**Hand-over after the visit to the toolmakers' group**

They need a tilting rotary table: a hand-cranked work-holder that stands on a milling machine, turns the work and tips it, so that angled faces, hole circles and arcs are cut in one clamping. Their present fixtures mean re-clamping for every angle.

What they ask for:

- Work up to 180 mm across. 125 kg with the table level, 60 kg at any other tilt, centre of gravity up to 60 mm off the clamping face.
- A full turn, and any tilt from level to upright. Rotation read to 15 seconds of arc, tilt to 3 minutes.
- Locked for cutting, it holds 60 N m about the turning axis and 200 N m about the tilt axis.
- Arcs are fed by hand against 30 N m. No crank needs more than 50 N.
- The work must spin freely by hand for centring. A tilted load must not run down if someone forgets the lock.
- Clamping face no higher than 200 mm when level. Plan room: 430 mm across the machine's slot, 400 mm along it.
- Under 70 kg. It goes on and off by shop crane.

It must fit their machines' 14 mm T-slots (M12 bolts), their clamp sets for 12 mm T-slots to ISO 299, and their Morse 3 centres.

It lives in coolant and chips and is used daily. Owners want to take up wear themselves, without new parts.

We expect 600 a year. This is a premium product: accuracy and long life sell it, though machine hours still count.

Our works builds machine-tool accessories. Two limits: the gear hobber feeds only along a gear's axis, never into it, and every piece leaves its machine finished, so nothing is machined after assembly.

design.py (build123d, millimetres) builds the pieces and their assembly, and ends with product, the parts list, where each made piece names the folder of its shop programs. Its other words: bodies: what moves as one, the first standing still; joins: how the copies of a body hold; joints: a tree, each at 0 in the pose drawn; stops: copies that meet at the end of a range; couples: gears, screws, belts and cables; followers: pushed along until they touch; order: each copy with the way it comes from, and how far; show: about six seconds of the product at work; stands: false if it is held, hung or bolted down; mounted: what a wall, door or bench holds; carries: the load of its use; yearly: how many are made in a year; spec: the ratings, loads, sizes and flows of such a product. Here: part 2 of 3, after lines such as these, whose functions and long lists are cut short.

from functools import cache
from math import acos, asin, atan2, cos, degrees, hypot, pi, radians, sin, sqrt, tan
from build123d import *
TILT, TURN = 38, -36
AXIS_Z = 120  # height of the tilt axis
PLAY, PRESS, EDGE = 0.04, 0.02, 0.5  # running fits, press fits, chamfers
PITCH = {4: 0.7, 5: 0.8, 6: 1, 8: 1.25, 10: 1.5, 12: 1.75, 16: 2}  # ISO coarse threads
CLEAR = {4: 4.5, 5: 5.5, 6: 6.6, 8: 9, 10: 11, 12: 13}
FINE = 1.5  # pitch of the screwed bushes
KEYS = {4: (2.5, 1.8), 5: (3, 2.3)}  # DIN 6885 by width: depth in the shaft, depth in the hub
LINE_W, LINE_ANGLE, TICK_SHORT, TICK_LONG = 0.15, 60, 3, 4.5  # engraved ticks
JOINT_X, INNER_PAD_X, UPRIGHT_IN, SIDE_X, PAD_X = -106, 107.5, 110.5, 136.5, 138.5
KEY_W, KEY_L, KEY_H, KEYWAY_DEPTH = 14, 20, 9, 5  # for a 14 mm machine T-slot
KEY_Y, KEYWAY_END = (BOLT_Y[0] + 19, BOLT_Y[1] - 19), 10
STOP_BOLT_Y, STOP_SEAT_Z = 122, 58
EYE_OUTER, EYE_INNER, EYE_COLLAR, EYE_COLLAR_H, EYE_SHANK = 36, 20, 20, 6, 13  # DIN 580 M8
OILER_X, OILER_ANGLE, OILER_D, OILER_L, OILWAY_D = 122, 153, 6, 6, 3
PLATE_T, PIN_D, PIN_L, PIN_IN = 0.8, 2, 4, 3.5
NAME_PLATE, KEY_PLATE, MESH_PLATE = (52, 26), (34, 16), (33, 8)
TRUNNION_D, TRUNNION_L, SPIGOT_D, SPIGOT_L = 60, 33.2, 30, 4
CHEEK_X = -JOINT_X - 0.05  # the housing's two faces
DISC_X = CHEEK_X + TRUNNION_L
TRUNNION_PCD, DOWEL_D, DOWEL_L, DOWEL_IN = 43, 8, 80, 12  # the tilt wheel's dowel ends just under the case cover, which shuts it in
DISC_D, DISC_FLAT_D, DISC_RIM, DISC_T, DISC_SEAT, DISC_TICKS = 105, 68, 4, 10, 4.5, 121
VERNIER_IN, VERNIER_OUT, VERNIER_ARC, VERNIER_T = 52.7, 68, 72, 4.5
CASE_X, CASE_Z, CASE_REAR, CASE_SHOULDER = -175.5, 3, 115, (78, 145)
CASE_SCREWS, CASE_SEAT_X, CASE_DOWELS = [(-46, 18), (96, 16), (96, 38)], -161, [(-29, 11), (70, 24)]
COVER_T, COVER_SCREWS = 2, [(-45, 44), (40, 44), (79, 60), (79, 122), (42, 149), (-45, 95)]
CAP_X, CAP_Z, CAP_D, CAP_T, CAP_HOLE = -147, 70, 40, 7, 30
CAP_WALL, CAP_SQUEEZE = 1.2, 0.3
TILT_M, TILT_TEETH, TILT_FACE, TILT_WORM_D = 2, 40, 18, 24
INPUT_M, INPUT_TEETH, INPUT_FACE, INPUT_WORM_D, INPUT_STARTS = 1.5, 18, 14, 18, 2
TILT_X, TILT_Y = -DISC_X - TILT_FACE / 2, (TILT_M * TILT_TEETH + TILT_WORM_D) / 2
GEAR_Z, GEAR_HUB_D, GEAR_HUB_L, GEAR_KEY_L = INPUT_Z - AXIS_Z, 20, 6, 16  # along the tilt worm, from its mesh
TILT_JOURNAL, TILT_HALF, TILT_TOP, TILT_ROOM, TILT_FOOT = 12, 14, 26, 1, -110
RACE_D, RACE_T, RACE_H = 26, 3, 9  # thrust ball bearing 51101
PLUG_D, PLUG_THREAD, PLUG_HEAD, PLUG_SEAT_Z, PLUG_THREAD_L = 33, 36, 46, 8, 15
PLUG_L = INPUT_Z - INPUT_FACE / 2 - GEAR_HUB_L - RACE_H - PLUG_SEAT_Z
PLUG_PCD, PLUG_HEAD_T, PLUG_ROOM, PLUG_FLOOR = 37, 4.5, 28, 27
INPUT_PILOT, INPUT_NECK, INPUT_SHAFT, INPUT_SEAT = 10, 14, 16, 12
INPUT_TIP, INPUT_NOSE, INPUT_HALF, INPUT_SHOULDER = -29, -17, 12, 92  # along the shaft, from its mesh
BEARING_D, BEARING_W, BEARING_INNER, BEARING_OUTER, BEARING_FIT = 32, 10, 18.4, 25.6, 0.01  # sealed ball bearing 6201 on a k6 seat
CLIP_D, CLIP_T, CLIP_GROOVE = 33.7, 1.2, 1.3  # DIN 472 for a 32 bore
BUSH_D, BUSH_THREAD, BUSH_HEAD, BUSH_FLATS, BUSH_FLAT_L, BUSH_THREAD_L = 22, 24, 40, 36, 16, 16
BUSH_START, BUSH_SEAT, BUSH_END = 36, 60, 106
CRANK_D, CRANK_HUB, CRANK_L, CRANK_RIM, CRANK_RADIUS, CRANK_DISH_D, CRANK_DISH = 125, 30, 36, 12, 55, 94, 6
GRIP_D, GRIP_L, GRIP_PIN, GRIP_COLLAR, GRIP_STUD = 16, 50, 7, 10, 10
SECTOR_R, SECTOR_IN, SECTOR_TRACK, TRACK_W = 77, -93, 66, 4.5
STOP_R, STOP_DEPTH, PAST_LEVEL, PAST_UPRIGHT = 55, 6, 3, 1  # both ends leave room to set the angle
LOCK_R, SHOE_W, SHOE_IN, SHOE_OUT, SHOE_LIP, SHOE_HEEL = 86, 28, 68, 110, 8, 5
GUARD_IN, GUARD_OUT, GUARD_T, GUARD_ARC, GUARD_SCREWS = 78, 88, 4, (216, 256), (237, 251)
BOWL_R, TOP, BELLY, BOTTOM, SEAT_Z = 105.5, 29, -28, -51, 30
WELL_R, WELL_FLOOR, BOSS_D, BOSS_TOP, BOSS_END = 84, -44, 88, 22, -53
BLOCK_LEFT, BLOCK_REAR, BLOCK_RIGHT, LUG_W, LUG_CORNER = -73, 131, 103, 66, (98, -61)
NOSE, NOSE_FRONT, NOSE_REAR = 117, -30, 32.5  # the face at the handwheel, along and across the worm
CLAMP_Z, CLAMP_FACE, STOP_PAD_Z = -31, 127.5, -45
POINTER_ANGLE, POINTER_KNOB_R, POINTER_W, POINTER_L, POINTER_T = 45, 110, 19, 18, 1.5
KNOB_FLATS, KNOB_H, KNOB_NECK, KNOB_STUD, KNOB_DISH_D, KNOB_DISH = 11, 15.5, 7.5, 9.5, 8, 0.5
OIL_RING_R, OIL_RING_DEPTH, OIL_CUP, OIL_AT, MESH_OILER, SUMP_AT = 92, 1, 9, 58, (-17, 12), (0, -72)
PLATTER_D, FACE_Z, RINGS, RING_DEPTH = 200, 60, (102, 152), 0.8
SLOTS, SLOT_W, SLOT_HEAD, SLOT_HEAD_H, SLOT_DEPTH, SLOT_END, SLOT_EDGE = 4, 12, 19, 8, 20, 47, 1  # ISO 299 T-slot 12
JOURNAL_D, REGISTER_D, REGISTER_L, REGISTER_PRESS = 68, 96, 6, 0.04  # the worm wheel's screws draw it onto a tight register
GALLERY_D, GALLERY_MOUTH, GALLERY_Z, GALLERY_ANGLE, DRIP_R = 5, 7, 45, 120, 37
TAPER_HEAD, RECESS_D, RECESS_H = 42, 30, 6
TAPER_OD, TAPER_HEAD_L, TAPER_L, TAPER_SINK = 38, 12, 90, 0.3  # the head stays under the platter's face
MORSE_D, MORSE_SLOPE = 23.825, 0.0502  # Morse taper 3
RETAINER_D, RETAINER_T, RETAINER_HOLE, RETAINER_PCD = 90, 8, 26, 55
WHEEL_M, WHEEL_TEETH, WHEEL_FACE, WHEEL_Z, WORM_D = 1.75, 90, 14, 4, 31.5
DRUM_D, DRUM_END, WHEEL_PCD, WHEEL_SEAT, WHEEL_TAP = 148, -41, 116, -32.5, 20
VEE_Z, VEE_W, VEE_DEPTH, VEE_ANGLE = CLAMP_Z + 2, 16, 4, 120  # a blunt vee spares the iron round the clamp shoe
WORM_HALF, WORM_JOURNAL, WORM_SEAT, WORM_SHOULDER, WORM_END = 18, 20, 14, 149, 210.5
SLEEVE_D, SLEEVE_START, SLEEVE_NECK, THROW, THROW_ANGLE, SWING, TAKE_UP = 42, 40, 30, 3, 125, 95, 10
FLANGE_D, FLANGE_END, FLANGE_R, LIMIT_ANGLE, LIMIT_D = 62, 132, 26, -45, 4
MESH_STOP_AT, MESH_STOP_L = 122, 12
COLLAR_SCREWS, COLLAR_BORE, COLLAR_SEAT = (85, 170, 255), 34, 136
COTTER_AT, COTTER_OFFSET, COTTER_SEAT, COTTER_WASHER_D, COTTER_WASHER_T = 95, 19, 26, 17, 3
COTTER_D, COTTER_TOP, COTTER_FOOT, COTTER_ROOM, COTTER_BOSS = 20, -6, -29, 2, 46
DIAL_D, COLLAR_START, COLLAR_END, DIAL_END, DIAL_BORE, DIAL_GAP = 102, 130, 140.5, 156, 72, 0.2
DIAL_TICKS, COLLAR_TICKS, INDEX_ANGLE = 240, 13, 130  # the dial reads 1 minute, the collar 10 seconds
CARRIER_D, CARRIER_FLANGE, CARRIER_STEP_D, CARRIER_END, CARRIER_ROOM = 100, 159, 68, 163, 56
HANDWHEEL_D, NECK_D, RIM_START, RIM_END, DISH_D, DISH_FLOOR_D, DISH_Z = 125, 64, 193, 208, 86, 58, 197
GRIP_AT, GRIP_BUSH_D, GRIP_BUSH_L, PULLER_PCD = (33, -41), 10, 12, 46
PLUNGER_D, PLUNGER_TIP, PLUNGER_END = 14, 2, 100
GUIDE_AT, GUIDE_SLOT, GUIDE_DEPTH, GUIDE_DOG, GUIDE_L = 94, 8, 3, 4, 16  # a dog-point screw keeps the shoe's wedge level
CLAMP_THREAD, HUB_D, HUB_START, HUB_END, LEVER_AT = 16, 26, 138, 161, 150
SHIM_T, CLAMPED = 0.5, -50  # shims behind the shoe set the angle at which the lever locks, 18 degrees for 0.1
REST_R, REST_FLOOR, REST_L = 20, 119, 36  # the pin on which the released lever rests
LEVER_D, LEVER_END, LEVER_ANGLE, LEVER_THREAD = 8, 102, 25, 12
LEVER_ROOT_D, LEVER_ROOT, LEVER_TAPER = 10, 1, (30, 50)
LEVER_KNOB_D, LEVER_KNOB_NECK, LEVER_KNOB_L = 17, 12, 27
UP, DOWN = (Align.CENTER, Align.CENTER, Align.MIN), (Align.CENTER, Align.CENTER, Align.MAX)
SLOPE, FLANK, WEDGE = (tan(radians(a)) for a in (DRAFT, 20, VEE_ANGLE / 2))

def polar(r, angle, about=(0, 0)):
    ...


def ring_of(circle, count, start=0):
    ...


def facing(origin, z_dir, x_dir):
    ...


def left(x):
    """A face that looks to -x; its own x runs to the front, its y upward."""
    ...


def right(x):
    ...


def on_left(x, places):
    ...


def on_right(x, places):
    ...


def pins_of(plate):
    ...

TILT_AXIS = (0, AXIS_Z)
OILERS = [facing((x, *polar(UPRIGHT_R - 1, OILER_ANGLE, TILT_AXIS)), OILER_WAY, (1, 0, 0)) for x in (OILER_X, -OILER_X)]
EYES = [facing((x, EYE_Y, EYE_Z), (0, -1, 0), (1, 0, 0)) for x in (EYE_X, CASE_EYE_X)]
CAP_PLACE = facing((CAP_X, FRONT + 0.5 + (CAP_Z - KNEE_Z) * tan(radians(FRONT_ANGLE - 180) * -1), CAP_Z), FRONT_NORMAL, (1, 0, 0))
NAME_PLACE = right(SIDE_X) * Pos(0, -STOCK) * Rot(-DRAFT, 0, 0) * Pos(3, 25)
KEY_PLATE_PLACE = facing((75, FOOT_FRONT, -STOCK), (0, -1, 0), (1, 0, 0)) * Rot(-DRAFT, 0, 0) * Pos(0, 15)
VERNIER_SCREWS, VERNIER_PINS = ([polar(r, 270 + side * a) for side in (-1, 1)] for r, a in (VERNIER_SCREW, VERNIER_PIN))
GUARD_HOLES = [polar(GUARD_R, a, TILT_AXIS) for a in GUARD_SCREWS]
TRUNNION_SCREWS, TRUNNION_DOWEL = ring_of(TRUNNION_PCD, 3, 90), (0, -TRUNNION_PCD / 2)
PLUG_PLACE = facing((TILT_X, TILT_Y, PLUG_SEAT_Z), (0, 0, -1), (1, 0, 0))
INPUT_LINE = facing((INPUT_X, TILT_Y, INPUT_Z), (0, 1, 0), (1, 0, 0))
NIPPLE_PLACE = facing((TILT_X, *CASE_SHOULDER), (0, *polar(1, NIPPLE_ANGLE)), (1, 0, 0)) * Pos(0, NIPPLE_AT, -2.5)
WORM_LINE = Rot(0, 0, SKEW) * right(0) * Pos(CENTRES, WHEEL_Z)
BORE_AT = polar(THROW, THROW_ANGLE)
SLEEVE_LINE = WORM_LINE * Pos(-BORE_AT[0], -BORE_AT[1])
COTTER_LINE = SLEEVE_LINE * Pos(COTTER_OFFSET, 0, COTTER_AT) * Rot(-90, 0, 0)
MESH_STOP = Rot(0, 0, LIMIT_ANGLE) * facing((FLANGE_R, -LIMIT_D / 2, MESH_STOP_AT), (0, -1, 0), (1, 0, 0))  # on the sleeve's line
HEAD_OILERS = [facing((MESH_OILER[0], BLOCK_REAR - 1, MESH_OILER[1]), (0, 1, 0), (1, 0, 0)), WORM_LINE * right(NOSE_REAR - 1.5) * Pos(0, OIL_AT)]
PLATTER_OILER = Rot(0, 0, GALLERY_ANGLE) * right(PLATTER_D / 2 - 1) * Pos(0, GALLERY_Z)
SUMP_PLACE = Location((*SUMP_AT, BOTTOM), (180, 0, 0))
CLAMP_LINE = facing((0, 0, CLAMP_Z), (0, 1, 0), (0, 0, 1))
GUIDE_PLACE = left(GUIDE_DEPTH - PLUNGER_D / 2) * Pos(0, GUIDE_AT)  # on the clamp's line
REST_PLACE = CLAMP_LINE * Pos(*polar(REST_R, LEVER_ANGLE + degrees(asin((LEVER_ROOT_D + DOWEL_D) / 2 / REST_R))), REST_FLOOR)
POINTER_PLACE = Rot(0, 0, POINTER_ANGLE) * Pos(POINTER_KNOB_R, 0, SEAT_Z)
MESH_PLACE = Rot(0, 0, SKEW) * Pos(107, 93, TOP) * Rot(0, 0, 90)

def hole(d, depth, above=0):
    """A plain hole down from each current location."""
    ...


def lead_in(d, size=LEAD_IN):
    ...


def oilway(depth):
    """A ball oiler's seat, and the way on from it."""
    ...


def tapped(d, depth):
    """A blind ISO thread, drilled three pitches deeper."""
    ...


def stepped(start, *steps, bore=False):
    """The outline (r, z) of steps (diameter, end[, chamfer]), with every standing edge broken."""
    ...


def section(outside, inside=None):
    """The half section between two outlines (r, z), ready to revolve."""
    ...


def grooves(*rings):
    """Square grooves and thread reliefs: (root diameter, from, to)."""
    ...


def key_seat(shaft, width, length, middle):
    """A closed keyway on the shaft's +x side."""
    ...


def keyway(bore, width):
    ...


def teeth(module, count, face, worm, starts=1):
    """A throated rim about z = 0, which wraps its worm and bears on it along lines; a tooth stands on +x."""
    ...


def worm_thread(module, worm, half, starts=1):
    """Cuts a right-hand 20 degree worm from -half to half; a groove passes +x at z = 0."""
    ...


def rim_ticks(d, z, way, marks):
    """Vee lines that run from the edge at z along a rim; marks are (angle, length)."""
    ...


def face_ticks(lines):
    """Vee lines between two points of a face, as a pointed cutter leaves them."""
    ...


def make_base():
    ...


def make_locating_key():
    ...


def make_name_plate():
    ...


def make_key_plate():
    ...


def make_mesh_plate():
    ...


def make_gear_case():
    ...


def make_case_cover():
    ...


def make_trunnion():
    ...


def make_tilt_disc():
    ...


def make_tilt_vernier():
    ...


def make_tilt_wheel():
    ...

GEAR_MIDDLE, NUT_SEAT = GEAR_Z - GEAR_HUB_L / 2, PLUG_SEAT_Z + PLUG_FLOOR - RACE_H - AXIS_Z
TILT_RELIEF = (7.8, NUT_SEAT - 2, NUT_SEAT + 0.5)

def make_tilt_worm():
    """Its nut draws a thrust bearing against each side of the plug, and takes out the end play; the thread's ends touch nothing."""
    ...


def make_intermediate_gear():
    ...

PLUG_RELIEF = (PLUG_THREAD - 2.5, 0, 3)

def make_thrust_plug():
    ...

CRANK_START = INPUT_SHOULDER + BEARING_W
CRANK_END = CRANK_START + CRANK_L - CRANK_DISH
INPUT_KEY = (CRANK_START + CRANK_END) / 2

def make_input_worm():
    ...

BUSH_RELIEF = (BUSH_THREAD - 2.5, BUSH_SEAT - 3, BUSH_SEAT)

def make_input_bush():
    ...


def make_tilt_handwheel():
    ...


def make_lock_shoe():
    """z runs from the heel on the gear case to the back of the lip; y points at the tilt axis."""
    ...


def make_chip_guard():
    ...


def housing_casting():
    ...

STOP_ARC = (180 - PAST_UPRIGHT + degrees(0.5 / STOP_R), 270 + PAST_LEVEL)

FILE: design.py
def make_housing():
    with BuildPart() as housing:
        add(housing_casting())
        split(bisect_by=Plane.XY.offset(SEAT_Z), keep=Keep.BOTTOM)
        split(bisect_by=Plane.YZ.offset(-CHEEK_X))
        split(bisect_by=Plane(WORM_LINE).offset(NOSE), keep=Keep.BOTTOM)
        with Locations(right(CHEEK_X)):
            Box(LUG_W + 40, 80, 10, align=UP, mode=Mode.SUBTRACT)
        with Locations(Location((0, 0, BOSS_END), (180, 0, 0))):
            hole(BOSS_D + 16, 0, above=5)
            hole(JOURNAL_D, BOSS_TOP - BOSS_END + 1)
        with BuildSketch(Plane.XY.offset(SEAT_Z)):  # spreads oil round the seat
            Circle(OIL_RING_R + OILWAY_D / 2)
            Circle(OIL_RING_R - OILWAY_D / 2, mode=Mode.SUBTRACT)
        extrude(amount=-OIL_RING_DEPTH, mode=Mode.SUBTRACT)
        with Locations(*HEAD_OILERS):  # to the worm's thread, and to its journal
            oilway(SLEEVE_D / 2)
        with Locations(SUMP_PLACE):  # drains the well
            hole(8, WELL_FLOOR - BOTTOM + 1)
        with BuildSketch(Plane.YZ.offset(-CHEEK_X)):  # the sector's rim
            Circle(SECTOR_R + 14)
            Circle(SECTOR_R, mode=Mode.SUBTRACT)
        extrude(amount=CHEEK_X + SECTOR_IN + TRACK_W, mode=Mode.SUBTRACT)
        with BuildSketch(Plane.YZ.offset(SECTOR_IN)):  # the lock shoe's track
            Circle(SECTOR_R + 1)
            Circle(SECTOR_TRACK, mode=Mode.SUBTRACT)
        extrude(amount=TRACK_W, mode=Mode.SUBTRACT)
        with BuildSketch(Plane.YZ.offset(-CHEEK_X)):  # its end stops the tilt just past upright
            with BuildLine() as middle:
                CenterArc((0, 0), STOP_R, STOP_ARC[0], STOP_ARC[1] - STOP_ARC[0])
            SlotArc(middle.wire(), DOWEL_D + 1)
        extrude(amount=STOP_DEPTH, mode=Mode.SUBTRACT)
        with Locations(left(-CHEEK_X), right(CHEEK_X)):
            hole(SPIGOT_D, SPIGOT_L + 0.5)
            hole(SPIGOT_D + 1, EDGE)  # clears the spigot's fillet
            with Locations(*TRUNNION_SCREWS):
                tapped(5, 14.5)
        with Locations(left(-CHEEK_X) * Pos(TRUNNION_DOWEL)):
            hole(DOWEL_D, DOWEL_IN + 1)
        with Locations(SLEEVE_LINE * Pos(0, 0, NOSE)):
            hole(SLEEVE_D, NOSE + WORM_HALF + 6)
            lead_in(SLEEVE_D)
            with Locations(polar(FLANGE_R, LIMIT_ANGLE)):
                hole(LIMIT_D, 10)
        with Locations(COTTER_LINE * Pos(0, 0, COTTER_SEAT)):
            hole(COTTER_WASHER_D + 1, 0, above=2)
            hole(CLEAR[6], COTTER_SEAT - COTTER_TOP)
        with Locations(COTTER_LINE * Pos(0, 0, COTTER_TOP + COTTER_ROOM)):  # open below
            hole(COTTER_D, -BELLY)
        with Locations(REST_PLACE):
            hole(DOWEL_D, 0, above=BLOCK_REAR + 1 - REST_FLOOR)
        with Locations(CLAMP_LINE * Pos(0, 0, CLAMP_FACE)):
            hole(HUB_D, 0, above=6)
            hole(CLAMP_THREAD, CLAMP_FACE - PLUNGER_END - 3)
            hole(PLUNGER_D, CLAMP_FACE - WELL_R + 8)
        with Locations((0, 113, STOP_PAD_Z)):
            Box(44, 52, 4, align=DOWN, mode=Mode.SUBTRACT)
        with Locations(CLAMP_LINE * GUIDE_PLACE):
            hole(6, 0, above=GUIDE_L)
        with Locations(POINTER_PLACE):
            tapped(5, 9.5)
        with Locations(*[MESH_PLACE * Pos(p) for p in pins_of(MESH_PLATE)]):
            hole(PIN_D, PIN_L + 0.5)
    return housing.part


JOURNAL_END = BOSS_END + 0.5  # the jack screws bridge the gap to the retaining plate, and set the platter's lift
RETAINER_Z = BOSS_END - PLAY - RETAINER_T
PLATTER = stepped(JOURNAL_END, (JOURNAL_D - PLAY, SEAT_Z - REGISTER_L), (REGISTER_D + REGISTER_PRESS, SEAT_Z), (PLATTER_D, SEAT_Z + 10, 0.2), (PLATTER_D, FACE_Z, 1.5))
PLATTER_BORE = stepped(JOURNAL_END, (TAPER_OD, FACE_Z - TAPER_HEAD_L), (TAPER_HEAD, FACE_Z), bore=True)
PLATTER_MARKS = [(k, TICK_SHORT if k % 5 else TICK_LONG) for k in range(360)]
DRIPS = [Location((*polar(r, GALLERY_ANGLE), z), (180, 0, 0)) for r, z in ((OIL_RING_R, SEAT_Z), (DRIP_R, SEAT_Z - REGISTER_L))]
GALLERY_L = PLATTER_D / 2 + 1 - DRIP_R
WHEEL_SCREWS, RETAINER_SCREWS, JACK_SCREWS = ring_of(WHEEL_PCD, 4, 45), ring_of(RETAINER_PCD, 4), ring_of(RETAINER_PCD, 4, 45)


def make_platter():
    with BuildPart() as platter:
        revolve(section(PLATTER, PLATTER_BORE))
        for d in RINGS:  # centring rings
            revolve(section([(d / 2, FACE_Z - RING_DEPTH), (d / 2 + RING_DEPTH, FACE_Z)], [(d / 2 - RING_DEPTH, FACE_Z)]), mode=Mode.SUBTRACT)
        for width, height in (SLOT_W, SLOT_DEPTH), (SLOT_HEAD, SLOT_HEAD_H):
            with BuildSketch(Plane.XY.offset(FACE_Z - SLOT_DEPTH)):
                with PolarLocations(PLATTER_D / 2, SLOTS):
                    SlotCenterToCenter(PLATTER_D - 2 * SLOT_END, width)
            extrude(amount=height, mode=Mode.SUBTRACT)
        with BuildSketch(Plane.XY.offset(FACE_Z - SLOT_EDGE)):  # the slots' chamfers
            with PolarLocations(PLATTER_D / 2, SLOTS):
                SlotCenterToCenter(PLATTER_D - 2 * SLOT_END, SLOT_W)
        extrude(amount=SLOT_EDGE, taper=-45, mode=Mode.SUBTRACT)
        with Locations(PLATTER_OILER):  # one oiler feeds the seat, the journal and the retaining plate under it
            hole(OILER_D, GALLERY_MOUTH, above=2)
            hole(GALLERY_D, GALLERY_L)
        for drip in DRIPS:
            with Locations(drip):
                hole(OILWAY_D, GALLERY_Z - drip.position.Z)
        with Locations(*[Location((*p, SEAT_Z), (180, 0, 0)) for p in WHEEL_SCREWS]):
            tapped(8, WHEEL_TAP)
        with Locations(*[Location((*p, JOURNAL_END), (180, 0, 0)) for p in RETAINER_SCREWS]):
            tapped(6, 14)
        rim_ticks(PLATTER_D, SEAT_Z, 1, PLATTER_MARKS)
    return platter.part


TAPER = stepped(-TAPER_L, (TAPER_OD + PRESS, -TAPER_HEAD_L), (TAPER_HEAD - 0.3, -TAPER_SINK))  # a light, even fit keeps the socket true; the head takes the thrust
TAPER_BORE = [(MORSE_D / 2 - MORSE_SLOPE * (TAPER_L - RECESS_H) / 2, -TAPER_L), (MORSE_D / 2, -RECESS_H), (RECESS_D / 2, -RECESS_H),
              (RECESS_D / 2, -TAPER_SINK - EDGE), (RECESS_D / 2 + EDGE, -TAPER_SINK)]


def make_taper_sleeve():
    with BuildPart() as sleeve:
        revolve(section(TAPER, TAPER_BORE))
    return sleeve.part


DRUM = [(DRUM_D / 2 - EDGE, DRUM_END), (DRUM_D / 2, DRUM_END + EDGE), (DRUM_D / 2, SEAT_Z - EDGE), (DRUM_D / 2 - EDGE, SEAT_Z)]
DRUM_INSIDE = stepped(DRUM_END, (REGISTER_D, SEAT_Z), bore=True)
VEE = [(DRUM_D / 2, VEE_Z - VEE_W / 2), (DRUM_D / 2 - VEE_DEPTH, VEE_Z - VEE_W / 2 + VEE_DEPTH * WEDGE),
       (DRUM_D / 2 - VEE_DEPTH, VEE_Z + VEE_W / 2 - VEE_DEPTH * WEDGE), (DRUM_D / 2, VEE_Z + VEE_W / 2)]


def make_worm_wheel():
    with BuildPart() as wheel:
        with Locations((0, 0, WHEEL_Z)):
            add(teeth(WHEEL_M, WHEEL_TEETH, WHEEL_FACE, WORM_D))
        revolve(section([*DRUM[:2], *VEE, *DRUM[2:]]))
        revolve(section(DRUM_INSIDE), mode=Mode.SUBTRACT)
        with Locations(*[Location((*p, DRUM_END), (180, 0, 0)) for p in WHEEL_SCREWS]):
            hole(CLEAR[8], SEAT_Z - DRUM_END)
            hole(14, WHEEL_SEAT - DRUM_END)
    return wheel.part


RETAINER, RETAINER_BORE = stepped(0, (RETAINER_D, RETAINER_T)), stepped(0, (RETAINER_HOLE, RETAINER_T), bore=True)


def make_retaining_plate():
    with BuildPart() as plate:
        revolve(section(RETAINER, RETAINER_BORE))
        with Locations(*[(*p, RETAINER_T) for p in RETAINER_SCREWS]):
            hole(CLEAR[6], RETAINER_T)
        with Locations(*[(*p, RETAINER_T) for p in JACK_SCREWS]):
            hole(6, RETAINER_T)
    return plate.part


def pointer_outline():
    tip, half = PLATTER_D / 2 + 0.4 - POINTER_KNOB_R, POINTER_W / 2
    return [(tip, -half + 4), (tip + 5, -half), (tip + POINTER_L, -half), (tip + POINTER_L, half), (tip + 5, half), (tip, half - 4)]


POINTER_LINE = [(x - POINTER_KNOB_R + PLATTER_D / 2, 0, POINTER_T) for x in (0, 6)]
POINTER_SLOT = 12


def make_pointer():
    with BuildPart() as pointer:
        with BuildSketch():
            Polygon(*pointer_outline(), align=None)
            SlotOverall(POINTER_SLOT, CLEAR[5], rotation=90, mode=Mode.SUBTRACT)
        extrude(amount=POINTER_T)
        face_ticks([POINTER_LINE])
    return pointer.part


KNOB = [*stepped(-KNOB_STUD, (5, 0, 0.6), (9, KNOB_NECK, 0.3))[:-2], (4.5, KNOB_NECK), (KNOB_FLATS / 2 - 0.2, KNOB_NECK), (KNOB_FLATS / 2 + 1, KNOB_NECK + 0.7),
        (KNOB_FLATS / 2 + 1, KNOB_H - 0.7), (KNOB_FLATS / 2 - 0.2, KNOB_H)]
KNOB_RELIEF = (3.8, -2, 0)


def make_pointer_knob():
    with BuildPart() as knob:
        with BuildSketch(Plane.XY.offset(-KNOB_STUD)):
            RegularPolygon(KNOB_FLATS / 2, 6, major_radius=False)
        extrude(amount=KNOB_STUD + KNOB_H)
        revolve(section(KNOB), mode=Mode.INTERSECT)
        grooves(KNOB_RELIEF)
        with Locations((0, 0, KNOB_H)):
            hole(KNOB_DISH_D, KNOB_DISH)
    return knob.part


# ---------------------------------------------------------------- rotation drive

WORM_THRUST = SLEEVE_START - PLAY
WORM = stepped(-WORM_HALF, (WORM_D + 2 * WHEEL_M, WORM_THRUST, 1), (WORM_JOURNAL - PLAY, FLANGE_END + 1, 0), (WORM_JOURNAL, WORM_SHOULDER, 0.7), (WORM_SEAT - 0.02, DISH_Z - 1), (12, WORM_END, 1.2))
WORM_RELIEFS = [(25, WORM_HALF, WORM_THRUST - 6), (18.4, FLANGE_END - 1, FLANGE_END + 1), (9.4, DISH_Z - 1, DISH_Z + 2)]
WORM_KEY = WORM_SHOULDER + 15


def make_worm_shaft():
    with BuildPart() as shaft:
        revolve(section(WORM))
        grooves(*WORM_RELIEFS)
        worm_thread(WHEEL_M, WORM_D, WORM_HALF)
        key_seat(WORM_SEAT, 5, 25, WORM_KEY)
    return shaft.part


SLEEVE = stepped(SLEEVE_START, (SLEEVE_D - PLAY, NOSE + 0.1), (FLANGE_D - 0.05, FLANGE_END))
SLEEVE_GROOVE = (SLEEVE_NECK, COTTER_AT - COTTER_D / 2, COTTER_AT + COTTER_D / 2)
OIL_GROOVE, OIL_HOLE = (SLEEVE_D - 2, OIL_AT - 2, OIL_AT + 2), right(SLEEVE_D / 2) * Pos(BORE_AT[1], OIL_AT)
FLANGE_SCREWS = [polar(FLANGE_R, a) for a in COLLAR_SCREWS]
LIMIT_W = LIMIT_D + 1
LIMIT_ARC = (LIMIT_ANGLE - TAKE_UP + degrees(0.5 / FLANGE_R), LIMIT_ANGLE + SWING - degrees(0.5 / FLANGE_R))


def make_eccentric_sleeve():
    with BuildPart() as sleeve:
        revolve(section(SLEEVE))
        grooves(SLEEVE_GROOVE, OIL_GROOVE)  # the cotter stands in the first
        with Locations(OIL_HOLE):
            hole(OILWAY_D, SLEEVE_D / 2)
        with Locations((*BORE_AT, FLANGE_END)):
            hole(WORM_JOURNAL, FLANGE_END - SLEEVE_START)
        with BuildSketch(Plane.XY.offset(NOSE)):  # one end stops the worm out of mesh
            with BuildLine() as middle:
                CenterArc((0, 0), FLANGE_R, LIMIT_ARC[0], LIMIT_ARC[1] - LIMIT_ARC[0])
            SlotArc(middle.wire(), LIMIT_W)
        extrude(amount=FLANGE_END - NOSE, mode=Mode.SUBTRACT)
        with Locations(MESH_STOP):  # a screw in the other end sets the depth of mesh; backed off, it takes up backlash and wear
            hole(4, 0, above=FLANGE_R)
        with Locations(*[(*p, FLANGE_END) for p in FLANGE_SCREWS]):
            tapped(4, 9)
    return sleeve.part


COTTER = stepped(COTTER_FOOT, (COTTER_D - 0.06, COTTER_TOP))


def make_cotter():
    with BuildPart() as cotter:
        revolve(section(COTTER))
        with Locations((0, 0, COTTER_TOP)):
            hole(6, COTTER_TOP - COTTER_FOOT)
        with Locations(Location((-COTTER_OFFSET, 0, 0), (90, 0, 0))):  # is drawn up against the thick side of the sleeve's neck
            Cylinder(SLEEVE_NECK / 2, COTTER_D, mode=Mode.SUBTRACT)
    return cotter.part


COLLAR, COLLAR_INSIDE = stepped(COLLAR_START, (DIAL_D, COLLAR_END, 0.2)), stepped(COLLAR_START, (COLLAR_BORE, COLLAR_END, 0), bore=True)
COLLAR_MARKS = [(INDEX_ANGLE + k * 11 / 6 * 360 / DIAL_TICKS, TICK_SHORT if k % 3 else TICK_LONG) for k in range(-(COLLAR_TICKS // 2), COLLAR_TICKS // 2 + 1)]
COLLAR_HOLES = [(x - BORE_AT[0], y - BORE_AT[1]) for x, y in FLANGE_SCREWS]


def make_vernier_collar():
    with BuildPart() as collar:
        revolve(section(COLLAR, COLLAR_INSIDE))
        with Locations((-BORE_AT[0], -BORE_AT[1], FLANGE_END)):  # centred by the sleeve's flange
            hole(FLANGE_D, FLANGE_END - COLLAR_START)
        with Locations(*[(*p, COLLAR_SEAT) for p in COLLAR_HOLES]):
            hole(CLEAR[4], COLLAR_SEAT - FLANGE_END)
            hole(8, 0, above=COLLAR_END - COLLAR_SEAT)
        rim_ticks(DIAL_D, COLLAR_END, -1, COLLAR_MARKS)
    return collar.part


DIAL_START = COLLAR_END + DIAL_GAP
DIAL, DIAL_INSIDE = stepped(DIAL_START, (DIAL_D, DIAL_END, 0.2)), stepped(DIAL_START, (DIAL_BORE, DIAL_END), bore=True)
DIAL_MARKS = [(k * 360 / DIAL_TICKS, TICK_SHORT if k % 5 else TICK_LONG) for k in range(DIAL_TICKS)]
DIAL_BAND = 4  # knurled
DIAL_SCREW = facing((0, -DIAL_D / 2, DIAL_START + 8.5), (0, -1, 0), (1, 0, 0))


def make_minute_dial():
    with BuildPart() as dial:
        revolve(section(DIAL, DIAL_INSIDE))
        with Locations(DIAL_SCREW):
            hole(5, (DIAL_D - DIAL_BORE) / 2 + 1)
        rim_ticks(DIAL_D, DIAL_START, 1, DIAL_MARKS)
    return dial.part


CARRIER = stepped(DIAL_START + 0.3, (DIAL_BORE - PLAY, DIAL_END + 0.1), (CARRIER_D, CARRIER_FLANGE), (CARRIER_STEP_D, CARRIER_END, 1))
CARRIER_INSIDE = stepped(DIAL_START + 0.3, (CARRIER_ROOM, WORM_SHOULDER), (WORM_SEAT, CARRIER_END), bore=True)


def make_dial_carrier():
    with BuildPart() as carrier:
        revolve(section(CARRIER, CARRIER_INSIDE))
        keyway(WORM_SEAT, 5)
    return carrier.part


HANDWHEEL = [(NECK_D / 2 - EDGE, CARRIER_END), (NECK_D / 2, CARRIER_END + EDGE), (NECK_D / 2, RIM_START - 9), (DISH_D / 2 + 3, RIM_START), *stepped(RIM_START, (HANDWHEEL_D, RIM_END, 1.5))]
HANDWHEEL_INSIDE = [*stepped(CARRIER_END, (WORM_SEAT, DISH_Z), bore=True), (DISH_FLOOR_D / 2, DISH_Z), (DISH_D / 2 - 2, RIM_END - 4), (DISH_D / 2 - 1, RIM_END - 1), (DISH_D / 2, RIM_END)]
PULLER_HOLES = ring_of(PULLER_PCD, 3, 80)


def make_handwheel():
    with BuildPart() as wheel:
        revolve(section(HANDWHEEL, HANDWHEEL_INSIDE))
        keyway(WORM_SEAT, 5)
        with Locations((*GRIP_AT, RIM_END)):
            hole(GRIP_BUSH_D, RIM_END - RIM_START)
        with Locations(*[(*p, DISH_Z) for p in PULLER_HOLES]):
            tapped(5, 8)
    return wheel.part


GRIP_BUSH = stepped(-GRIP_BUSH_L, (GRIP_BUSH_D + PRESS, 0))  # knurled


def make_grip_bush():
    with BuildPart() as bush:
        revolve(section(GRIP_BUSH))
        hole(6, GRIP_BUSH_L)
    return bush.part


# ---------------------------------------------------------------- platter clamp

PLUNGER_START = DRUM_D / 2 - ((VEE_W - PLUNGER_TIP) / 2 - VEE_Z + CLAMP_Z) / WEDGE  # only its lower flank bears, and draws the platter down
PLUNGER = stepped(PLUNGER_START, (PLUNGER_D - PLAY, PLUNGER_END))


def make_clamp_shoe():
    with BuildPart() as shoe:
        revolve(section(PLUNGER))
        with BuildSketch(Plane.XZ):
            for side in (-1, 1):
                Polygon((side * PLUNGER_TIP / 2, PLUNGER_START), (side * 10, PLUNGER_START), (side * 10, PLUNGER_START + (10 - PLUNGER_TIP / 2) / WEDGE), align=None)
        extrude(amount=PLUNGER_D, both=True, mode=Mode.SUBTRACT)
        with BuildSketch(Plane(GUIDE_PLACE)):
            SlotOverall(GUIDE_SLOT, GUIDE_DOG + 0.1, rotation=90)
        extrude(amount=GUIDE_DEPTH, mode=Mode.SUBTRACT)
    return shoe.part


CLAMP_SCREW = stepped(PLUNGER_END + SHIM_T, (12, PLUNGER_END + 7), (CLAMP_THREAD, HUB_START, 1.3), (HUB_D, HUB_END, 1.5))
CLAMP_RELIEF = (CLAMP_THREAD - 3, HUB_START - 4, HUB_START)
LEVER_HOLE = right(HUB_D / 2) * Pos(0, LEVER_AT)


def make_clamp_screw():
    with BuildPart() as screw:
        revolve(section(CLAMP_SCREW))
        grooves(CLAMP_RELIEF)
        with Locations(LEVER_HOLE):
            tapped(LEVER_ROOT_D, LEVER_THREAD + 2)
    return screw.part


LEVER = [*stepped(LEVER_ROOT, (LEVER_ROOT_D, LEVER_END, 1))[:2], (LEVER_ROOT_D / 2, LEVER_TAPER[0]), (LEVER_D / 2, LEVER_TAPER[1]), *stepped(LEVER_ROOT, (LEVER_D, LEVER_END, 0.8))[2:]]


def make_clamp_lever():  # hub and knob jam on the run-outs of its threads
    with BuildPart() as lever:
        revolve(section(LEVER))
    return lever.part


# ---------------------------------------------------------------- bought parts

def make_cap_screw(d, length):
    head, key = {4: (7, 3), 5: (8.5, 4), 6: (10, 5), 8: (13, 6), 10: (16, 8)}[d]
    with BuildPart() as screw:
        revolve(section(stepped(-length, (d, 0, 0.6), (head, d, 0.1 * d))))
        with BuildSketch(Plane.XY.offset(d)):
            RegularPolygon(key / 2, 6, major_radius=False)
        extrude(amount=-0.55 * d, mode=Mode.SUBTRACT)
    return screw.part


def make_countersunk_screw(d, length):
    with BuildPart() as screw:
        revolve(section([(d / 2, -length), (d / 2, -0.62 * d), (1.12 * d, 0)]))
        with BuildSketch():
            RegularPolygon(0.31 * d, 6, major_radius=False)
        extrude(amount=-0.45 * d, mode=Mode.SUBTRACT)
    return screw.part


def make_hexagon(flats, height, bore=0, shank=(0, 0)):
    """A nut, or with a shank (d, length) a bolt."""
    with BuildPart() as part:
        with BuildSketch():
            RegularPolygon(flats / 2, 6, major_radius=False)
        extrude(amount=height)
        revolve(section(stepped(0, (1.16 * flats, height, 0.08 * flats))), mode=Mode.INTERSECT)
        if bore:
            Hole(bore / 2)
        else:
            Cylinder(shank[0] / 2, shank[1], align=DOWN)
    return part.part


def make_ring(bore, outside, thickness):
    with BuildPart() as ring:
        Cylinder(outside / 2, thickness, align=UP)
        Hole(bore / 2)
    return ring.part


def make_rod(d, start, end):
    with BuildPart() as rod:
        revolve(section(stepped(start, (d, end, min(0.1 * d, 0.8)))))
    return rod.part


def make_lock_nut():
    with BuildPart() as nut:
        add(make_ring(WORM_JOURNAL, 32, 6))
        with PolarLocations(16, 4):
            Box(4, 4, 6, align=UP, mode=Mode.SUBTRACT)
    return nut.part


def make_prevailing_nut():
    with BuildPart() as nut:
        add(make_hexagon(16, 8.4, bore=10))
        revolve(section([(7.5, 8.3), (7.5, 10.3), (6.4, 11.4)], [(5, 8.3), (5, 11.4)]))
    return nut.part


def make_shaft_race():
    with BuildPart() as race:
        revolve(section(stepped(RACE_T, (RACE_D - 2, RACE_H - RACE_T, 0), (RACE_D - 0.2, RACE_H, 0.3)), stepped(RACE_T, (TILT_JOURNAL + 2, RACE_H - RACE_T, 0), (TILT_JOURNAL, RACE_H, 0))))
    return race.part


def make_inner_ring():
    with BuildPart() as ring:
        revolve(section(stepped(0, (BEARING_INNER, BEARING_W, 0)), stepped(0, (INPUT_SEAT, BEARING_W, 0.3), bore=True)))
    return ring.part


def make_outer_ring():
    with BuildPart() as ring:
        revolve(section(stepped(0, (BEARING_D, BEARING_W, 0.3)), stepped(0, (BEARING_OUTER, 0.3, 0), (BEARING_INNER + 0.1, BEARING_W - 0.3, 0), (BEARING_OUTER, BEARING_W, 0))))
    return ring.part


def make_circlip():
    with BuildPart() as clip:
        add(make_ring(CLIP_D - 6.4, CLIP_D, CLIP_T))
        with Locations((CLIP_D / 2, 0)):
            Box(10, 6.6, CLIP_T, align=UP, mode=Mode.SUBTRACT)
    return clip.part


def make_guide_screw():
    with BuildPart() as screw:
        revolve(section(stepped(0, (GUIDE_DOG, GUIDE_DEPTH, 0.3), (6, GUIDE_L))))
    return screw.part


def make_grease_nipple():
    with BuildPart() as nipple:
        add(make_hexagon(7, 3, shank=(6, 5.5)))
        revolve(section([(2.5, 3), (2.5, 5.8), (3.25, 6.8), (3.25, 7.9), (1.6, 10.5)]))
    return nipple.part


def make_key(width, length):
    with BuildPart() as key:
        with BuildSketch():
            SlotOverall(length, width)
        extrude(amount=width)
    return key.part


def make_eye_bolt():
    wire = (EYE_OUTER - EYE_INNER) / 2
    with BuildPart() as bolt:
        revolve(section([(3.3, -EYE_SHANK), (4, 0.7 - EYE_SHANK), (4, 0), (EYE_COLLAR / 2, 0), (EYE_COLLAR / 2, EYE_COLLAR_H / 2), (2, EYE_COLLAR_H)]))
        with Locations(Location((0, 0, EYE_OUTER / 2), (90, 0, 0))):
            Torus(EYE_OUTER / 2 - wire / 2, wire / 2)
    return bolt.part


def make_oiler():
    with BuildPart() as oiler:
        revolve(section(stepped(-OILER_L, (OILER_D, 1, 0.3))))
        with Locations((0, 0, 1)):
            hole(3.6, 0.6)
        Sphere(1.6)
    return oiler.part


def make_sealing_cap(bore):
    with BuildPart() as cap:
        revolve(section(stepped(-CAP_T, (bore + CAP_SQUEEZE, 0))))
        with Locations((0, 0, -CAP_WALL)):
            hole(bore + CAP_SQUEEZE - 2 * CAP_WALL, CAP_T)
    return cap.part


def make_drive_pin():
    with BuildPart() as pin:
        revolve(section([(0.8, -PIN_L), (PIN_D / 2, 0.6 - PIN_L), (PIN_D / 2, 0), (1.75, 0), (1.75, 1.2)]))
        fillet(pin.edges().sort_by(Axis.Z)[-1], 1.1)
    return pin.part


def make_lever_knob():
    with BuildPart() as knob:
        Cone(LEVER_KNOB_NECK / 2, LEVER_KNOB_D / 2, LEVER_KNOB_L - 3, align=UP)
        with Locations((0, 0, LEVER_KNOB_L - 3)):
            Cone(LEVER_KNOB_D / 2, LEVER_KNOB_D / 2 - 2.5, 3, align=UP)
        fillet(knob.edges().filter_by(GeomType.CIRCLE).filter_by(lambda e: e.center().Z > 1), 2.5)
        Cylinder(LEVER_D / 2, LEVER_THREAD + 2, align=UP, mode=Mode.SUBTRACT)
    return knob.part


def make_grip_spindle():
    with BuildPart() as spindle:
        revolve(section(stepped(-GRIP_STUD, (6, 0), (GRIP_COLLAR, 5), (GRIP_PIN, GRIP_L - 5), (GRIP_COLLAR, GRIP_L - 1))))
    return spindle.part


def make_grip():
    with BuildPart() as grip:
        revolve(section([(GRIP_D / 2 - 2, 5.1), (GRIP_D / 2, GRIP_L - 10), (GRIP_D / 2, GRIP_L)], stepped(5.1, (GRIP_PIN + 0.1, GRIP_L - 5.1, 0), (GRIP_COLLAR + 0.4, GRIP_L, 0))))
        fillet(grip.edges().group_by(Axis.Z)[-1].sort_by(SortBy.RADIUS)[-1], 2)
    return grip.part


def key_on(shaft, width, middle):
    return facing((shaft / 2 - KEYS[width][0], 0, middle), (1, 0, 0), (0, 0, 1))


def thread(male, d, pitch, start, end):
    point = lambda p: list(p) if isinstance(p, (tuple, Vector)) else [0, 0, p]
    return {"male": male, "d": d, "pitch": pitch, "from": point(start), "to": point(end)}


def thread_at(place, d, pitch, depth):
    return thread(False, d, pitch, place.position, (place * Pos(0, 0, -depth)).position)


INPUT_RATIO = INPUT_TEETH / INPUT_STARTS
TILT_RATIO = TILT_TEETH * INPUT_RATIO
TILT_WORM_ANGLE = -90 - TILT * TILT_TEETH
ground = Pos(0, 0, KEY_H - KEYWAY_DEPTH)  # the keys reach under the foot, into the machine's slot
over = Rot(180, 0, 0)
head = Pos(0, 0, AXIS_Z) * Rot(TILT, 0, 0)
table, worm, sleeve, cotter = head * Rot(0, 0, TURN), head * WORM_LINE, head * SLEEVE_LINE, head * COTTER_LINE
clamp = head * CLAMP_LINE * Pos(0, 0, -CLAMPED / 360 * PITCH[CLAMP_THREAD]) * Rot(0, 0, LEVER_ANGLE)  # released
guide = head * CLAMP_LINE * GUIDE_PLACE
tilt_worm = Pos(TILT_X, TILT_Y, AXIS_Z) * Rot(0, 0, TILT_WORM_ANGLE)
crank = INPUT_LINE * Rot(0, 0, -TILT_WORM_ANGLE * INPUT_RATIO)
grip = crank * Pos(0, CRANK_RADIUS, CRANK_START + CRANK_L)
lock, lock_seat = (face * Pos(0, AXIS_Z - LOCK_R) for face in (right(JOINT_X), left(CASE_X)))

if __name__ == "__main__":
    vernier = right(PAD_X) * Pos(TILT_AXIS)
    plates = [(NAME_PLACE, NAME_PLATE), (KEY_PLATE_PLACE, KEY_PLATE), (head * MESH_PLACE, MESH_PLATE)]
    stop_bolt = Pos(0, STOP_BOLT_Y, AXIS_Z + STOP_PAD_Z - 6.4)
    thrusts = [PLUG_PLACE * Pos(0, 0, -PLUG_L) * over, PLUG_PLACE * Pos(0, 0, -PLUG_FLOOR)]
    oilers = [*OILERS, *[head * place for place in HEAD_OILERS], table * PLATTER_OILER]
    trunnion, dowel, small_screw = make_trunnion(), make_rod(DOWEL_D, 0, 20), make_cap_screw(4, 12)
    assembly = Compound(children=[
        Location() * make_base(),  # Base-1
        *[Pos(0, y, KEYWAY_DEPTH) * over * make_locating_key() for y in KEY_Y],  # Locating key
        *[Pos(0, y, KEYWAY_DEPTH - KEY_H + 5.5) * over * make_cap_screw(5, 10) for y in KEY_Y],  # Key screw
        stop_bolt * make_hexagon(16, 6.4, shank=(10, 25)),  # Stop bolt-1
        Pos(0, STOP_BOLT_Y, STOP_SEAT_Z) * make_hexagon(16, 5, bore=10),  # Stop nut-1
        Location() * make_gear_case(),  # Gear case-1
        *[place * make_cap_screw(10, 70) for place in on_left(CASE_SEAT_X, CASE_SCREWS)],  # Case screw
        *[place * dowel for place in on_left(JOINT_X + 10, CASE_DOWELS)],  # Case dowel
        right(JOINT_X - 15) * Pos(0, AXIS_Z - STOP_R) * dowel,  # Stop pin-1
        right(CASE_X - COVER_T) * make_case_cover(),  # Case cover-1
        *[place * make_cap_screw(5, 10) for place in on_left(CASE_X - COVER_T, COVER_SCREWS)],  # Cover screw
        CAP_PLACE * make_sealing_cap(CAP_D),  # End cap-1
        NIPPLE_PLACE * make_grease_nipple(),  # Grease nipple-1
        right(JOINT_X) * make_chip_guard(),  # Chip guard-1
        *[place * small_screw for place in on_right(JOINT_X + GUARD_T, GUARD_HOLES)],  # Guard screw
        *[place * Rot(0, 0, angle) * make_eye_bolt() for place, angle in zip(EYES, (-32, 100))],  # Eye bolt
        *[place * make_oiler() for place in oilers],  # Oiler
        NAME_PLACE * make_name_plate(),  # Name plate-1
        KEY_PLATE_PLACE * make_key_plate(),  # Key plate-1
        head * MESH_PLACE * make_mesh_plate(),  # Mesh plate-1
        *[place * Pos(*p, PLATE_T) * make_drive_pin() for place, plate in plates for p in pins_of(plate)],  # Drive pin
        vernier * make_tilt_vernier(),  # Tilt vernier-1
        *[vernier * Pos(*p, VERNIER_T) * make_countersunk_screw(4, 12) for p in VERNIER_SCREWS],  # Vernier screw
        *[vernier * Pos(*p, VERNIER_T - 10) * make_rod(3, 0, 10) for p in VERNIER_PINS],  # Vernier pin
        lock * make_lock_shoe(),  # Lock shoe-1
        lock_seat * make_ring(13, 24, 2.5),  # Lock washer-1
        lock_seat * Pos(0, 0, 2.5) * make_hexagon(18, 7.5, shank=(12, 90)),  # Lock bolt-1
        tilt_worm * make_tilt_worm(),  # Tilt worm-1
        tilt_worm * Pos(0, 0, GEAR_Z) * make_intermediate_gear(),  # Intermediate gear-1
        tilt_worm * key_on(TILT_JOURNAL, 4, GEAR_MIDDLE) * make_key(4, GEAR_KEY_L),  # Gear key-1
        PLUG_PLACE * over * make_thrust_plug(),  # Thrust plug-1
        *[place * make_ring(TILT_JOURNAL + 1, RACE_D, RACE_T) for place in thrusts],  # Housing race
        *[place * make_shaft_race() for place in thrusts],  # Shaft race
        tilt_worm * Pos(0, 0, NUT_SEAT) * over * make_ring(10.5, 20, 2),  # Tilt worm washer-1
        tilt_worm * Pos(0, 0, NUT_SEAT - 2) * over * make_prevailing_nut(),  # Tilt worm nut-1
        PLUG_PLACE * Pos(0, 0, PLUG_HEAD_T) * make_sealing_cap(PLUG_ROOM),  # Plug cap-1
        crank * make_input_worm(),  # Input worm-1
        INPUT_LINE * make_input_bush(),  # Input bush-1
        crank * Pos(0, 0, INPUT_SHOULDER) * make_inner_ring(),  # Inner ring-1
        INPUT_LINE * Pos(0, 0, INPUT_SHOULDER) * make_outer_ring(),  # Outer ring-1
        INPUT_LINE * Pos(0, 0, CRANK_START) * make_circlip(),  # Circlip-1
        crank * key_on(INPUT_SEAT, 4, INPUT_KEY) * make_key(4, 20),  # Input key-1
        crank * Pos(0, 0, CRANK_START) * make_tilt_handwheel(),  # Tilt handwheel-1
        crank * Pos(0, 0, CRANK_END) * make_ring(10.5, 20, 2),  # Input washer-1
        crank * Pos(0, 0, CRANK_END + 2) * make_hexagon(16, 8.4, bore=10),  # Input nut-1
        grip * make_grip_spindle(),  # Grip spindle-1
        grip * make_grip(),  # Grip-1
        head * make_housing(),  # Housing-1
        *[head * place * trunnion for place in (right(CHEEK_X), left(-CHEEK_X))],  # Trunnion
        head * right(DISC_X) * make_tilt_disc(),  # Tilt disc-1
        *[head * right(DISC_X + DISC_SEAT) * Pos(p) * make_cap_screw(5, 50) for p in TRUNNION_SCREWS],  # Disc screw
        head * left(TILT_X) * make_tilt_wheel(),  # Tilt wheel-1
        *[head * left(-DISC_X - TILT_FACE) * Pos(p) * make_cap_screw(5, 60) for p in TRUNNION_SCREWS],  # Tilt wheel screw
        head * left(DOWEL_IN - CHEEK_X) * Pos(TRUNNION_DOWEL) * make_rod(DOWEL_D, 0, DOWEL_L),  # Tilt wheel dowel-1
        head * SUMP_PLACE * Pos(0, 0, BOTTOM - WELL_FLOOR) * make_rod(8, 0, 8),  # Drain plug-1
        head * POINTER_PLACE * make_pointer(),  # Pointer-1
        head * POINTER_PLACE * Pos(0, 0, POINTER_T) * make_pointer_knob(),  # Pointer knob-1
        table * make_platter(),  # Platter-1
        table * Pos(0, 0, FACE_Z) * make_taper_sleeve(),  # Taper sleeve-1
        table * make_worm_wheel(),  # Worm wheel-1
        *[table * Pos(*p, WHEEL_SEAT) * over * make_cap_screw(8, 80) for p in WHEEL_SCREWS],  # Wheel screw
        table * Pos(0, 0, RETAINER_Z) * make_retaining_plate(),  # Retaining plate-1
        *[table * Pos(*p, RETAINER_Z) * over * make_cap_screw(6, 20) for p in RETAINER_SCREWS],  # Retainer screw

        *[table * Pos(*p, JOURNAL_END - 8) * over * make_rod(6, -8, 0) for p in JACK_SCREWS],  # Jack screw
        sleeve * make_eccentric_sleeve(),  # Eccentric sleeve-1
        sleeve * Pos(*polar(FLANGE_R, LIMIT_ANGLE), NOSE - 9) * make_rod(LIMIT_D, 0, 18),  # Limit pin-1
        sleeve * MESH_STOP * make_rod(4, 0, MESH_STOP_L),  # Mesh stop screw-1
        cotter * make_cotter(),  # Cotter-1
        cotter * Pos(0, 0, COTTER_SEAT) * make_ring(6.4, COTTER_WASHER_D, COTTER_WASHER_T),  # Cotter washer-1
        cotter * Pos(0, 0, COTTER_SEAT + COTTER_WASHER_T) * make_cap_screw(6, 55),  # Cotter screw-1
        worm * make_vernier_collar(),  # Vernier collar-1
        *[worm * Pos(*p, COLLAR_SEAT) * small_screw for p in COLLAR_HOLES],  # Collar screw
        worm * make_worm_shaft(),  # Worm shaft-1
        worm * Pos(0, 0, FLANGE_END) * make_ring(WORM_JOURNAL + 0.06, 28, 2),  # Thrust washer-1
        *[worm * Pos(0, 0, FLANGE_END + z) * make_lock_nut() for z in (2, 8)],  # Lock nut
        worm * key_on(WORM_SEAT, 5, WORM_KEY) * make_key(5, 25),  # Handwheel key-1
        worm * make_dial_carrier(),  # Dial carrier-1
        worm * make_minute_dial(),  # Minute dial-1
        worm * DIAL_SCREW * Pos(0, 0, 12 - (DIAL_D - DIAL_BORE + PLAY) / 2) * make_rod(5, -12, 0),  # Dial screw-1
        worm * make_handwheel(),  # Handwheel-1
        worm * Pos(*GRIP_AT, RIM_END) * make_grip_bush(),  # Grip bush-1
        worm * Pos(0, 0, DISH_Z) * make_ring(13, 24, 2.5),  # Handwheel washer-1
        worm * Pos(0, 0, DISH_Z + 2.5) * make_hexagon(18, 10.8, bore=12),  # Handwheel nut-1
        head * CLAMP_LINE * make_clamp_shoe(),  # Clamp shoe-1
        guide * Pos(0, 0, 0.3) * make_guide_screw(),  # Guide screw-1
        head * Pos(0, GUIDE_AT, STOP_PAD_Z) * over * make_hexagon(10, 3, bore=6),  # Guide nut-1
        head * REST_PLACE * make_rod(DOWEL_D, 0, REST_L),  # Lever rest-1
        head * CLAMP_LINE * Pos(0, 0, PLUNGER_END) * make_ring(6, 12, SHIM_T),  # Clamp shim-1
        clamp * make_clamp_screw(),  # Clamp screw-1
        clamp * right(0) * Pos(0, LEVER_AT) * make_clamp_lever(),  # Clamp lever-1
        clamp * right(LEVER_END - LEVER_THREAD) * Pos(0, LEVER_AT) * make_lever_knob(),  # Lever knob-1
    ])
    assembly.move(ground)


def at(place):
    return list((ground * place).position)


def way(place, x=0, y=0, z=1):
    return list((place * Pos(x, y, z)).position - place.position)


def copies(name, count):
    return [f"{name}-{k + 1}" for k in range(count)]


def hinge(name, on, moves, place, **more):
    return {"name": name, "type": "hinge", "on": on, "moves": moves, "at": at(place), "axis": way(place), **more}


def put(names, side, travel, **more):
    return {"put": [names] if isinstance(names, str) else names, "from": side, "travel": travel, **more}


def made(name, material, finish, *threads):
    return {name: {"folder": name.lower().replace(" ", "_"), "material": material, "finish": finish, **({"threads": list(threads)} if threads else {})}}


def bought(name, what, *threads, **more):
    return {name: {"bought": what, **({"threads": list(threads)} if threads else {}), **more}}


IRON, C45, ALLOY, FREE, BRONZE = "cast iron", "steel C45", "alloy steel 42CrMo4", "free-cutting steel 11SMnPb30", "bronze CuAl10"
GREY, BLACK, SATIN, BRIGHT = "#aeb2b7 paint", "blackened steel", "satin chrome", "bright steel"
THRUST_BEARING, HANDLE = "single-direction thrust ball bearing 51101, bore 12, outside 26, height 9", "revolving machine handle 16 x 50, M6 stud, phenolic"
BEARING_STEEL = {"material": "bearing steel 100Cr6", "finish": "ground steel"}
X, LEFT, Y, Z, BELOW = [1, 0, 0], [-1, 0, 0], [0, 1, 0], [0, 0, 1], [0, 0, -1]
NORMAL, UNDER, ALONG, INWARD, RADIAL = way(head), way(head, z=-1), way(worm), way(worm, z=-1), way(clamp)
LOOSE, EASED = 90, 180  # degrees that free the tilt lock and the cotter
TILT_RANGE = [-TILT, 90 + PAST_UPRIGHT - TILT]

product = {
    "name": "Tilting rotary table 200",
    "yearly": 600,
    "pieces": {
        **made("Base", IRON, GREY),
        **made("Locating key", C45, BLACK),
        **made("Gear case", IRON, GREY, thread_at(PLUG_PLACE, PLUG_THREAD, FINE, PLUG_THREAD_L + 2), thread_at(INPUT_LINE * Pos(0, 0, BUSH_SEAT), BUSH_THREAD, FINE, BUSH_THREAD_L + 2)),
        **made("Case cover", "mild steel S235", GREY),
        **made("Chip guard", "mild steel S235", BLACK),
        **made("Name plate", "aluminium 5052-H32", "aluminium"),
        **made("Key plate", "aluminium 5052-H32", "aluminium"),
        **made("Mesh plate", "aluminium 5052-H32", "aluminium"),
        **made("Tilt vernier", C45, SATIN),
        **made("Lock shoe", ALLOY, BLACK),
        **made("Tilt worm", ALLOY, BRIGHT, thread(True, 10, PITCH[10], TILT_FOOT, TILT_RELIEF[1])),
        **made("Intermediate gear", BRONZE, "bronze"),
        **made("Thrust plug", IRON, "cast iron", thread(True, PLUG_THREAD, FINE, PLUG_RELIEF[2], PLUG_THREAD_L)),
        **made("Input worm", ALLOY, BRIGHT, thread(True, 10, PITCH[10], CRANK_END + 2, CRANK_END + 13)),
        **made("Input bush", C45, BLACK, thread(True, BUSH_THREAD, FINE, BUSH_SEAT - BUSH_THREAD_L, BUSH_RELIEF[1])),
        **made("Tilt handwheel", IRON, "black paint"),
        **made("Housing", IRON, GREY, thread_at(CLAMP_LINE * Pos(0, 0, CLAMP_FACE), CLAMP_THREAD, PITCH[16], CLAMP_FACE - PLUNGER_END - 3), thread_at(POINTER_PLACE, 5, PITCH[5], 9.5),
               thread_at(SUMP_PLACE, 8, 1, WELL_FLOOR - BOTTOM)),
        **made("Trunnion", C45, BRIGHT),
        **made("Tilt disc", FREE, SATIN),
        **made("Tilt wheel", BRONZE, "bronze"),
        **made("Pointer", C45, "zinc steel"),
        **made("Pointer knob", FREE, "zinc steel", thread(True, 5, PITCH[5], -KNOB_STUD, KNOB_RELIEF[1])),
        **made("Platter", IRON, BRIGHT),
        **made("Taper sleeve", "case-hardening steel 16MnCr5", BRIGHT),
        **made("Worm wheel", IRON, "cast iron"),
        **made("Retaining plate", C45, BRIGHT),
        **made("Eccentric sleeve", C45, BRIGHT),
        **made("Cotter", C45, BLACK),
        **made("Vernier collar", FREE, SATIN),
        **made("Worm shaft", ALLOY, BRIGHT, thread(True, WORM_JOURNAL, 1, FLANGE_END + 1, WORM_SHOULDER), thread(True, 12, PITCH[12], DISH_Z + 2, WORM_END)),
        **made("Dial carrier", FREE, BLACK),
        **made("Minute dial", FREE, SATIN),
        **made("Handwheel", IRON, "black paint"),
        **made("Grip bush", "brass C360", "brass"),
        **made("Clamp shoe", ALLOY, BLACK),
        **made("Clamp screw", C45, BLACK, thread(True, CLAMP_THREAD, PITCH[16], PLUNGER_END + 7, CLAMP_RELIEF[1]), thread_at(LEVER_HOLE, LEVER_ROOT_D, PITCH[10], LEVER_THREAD + 2)),
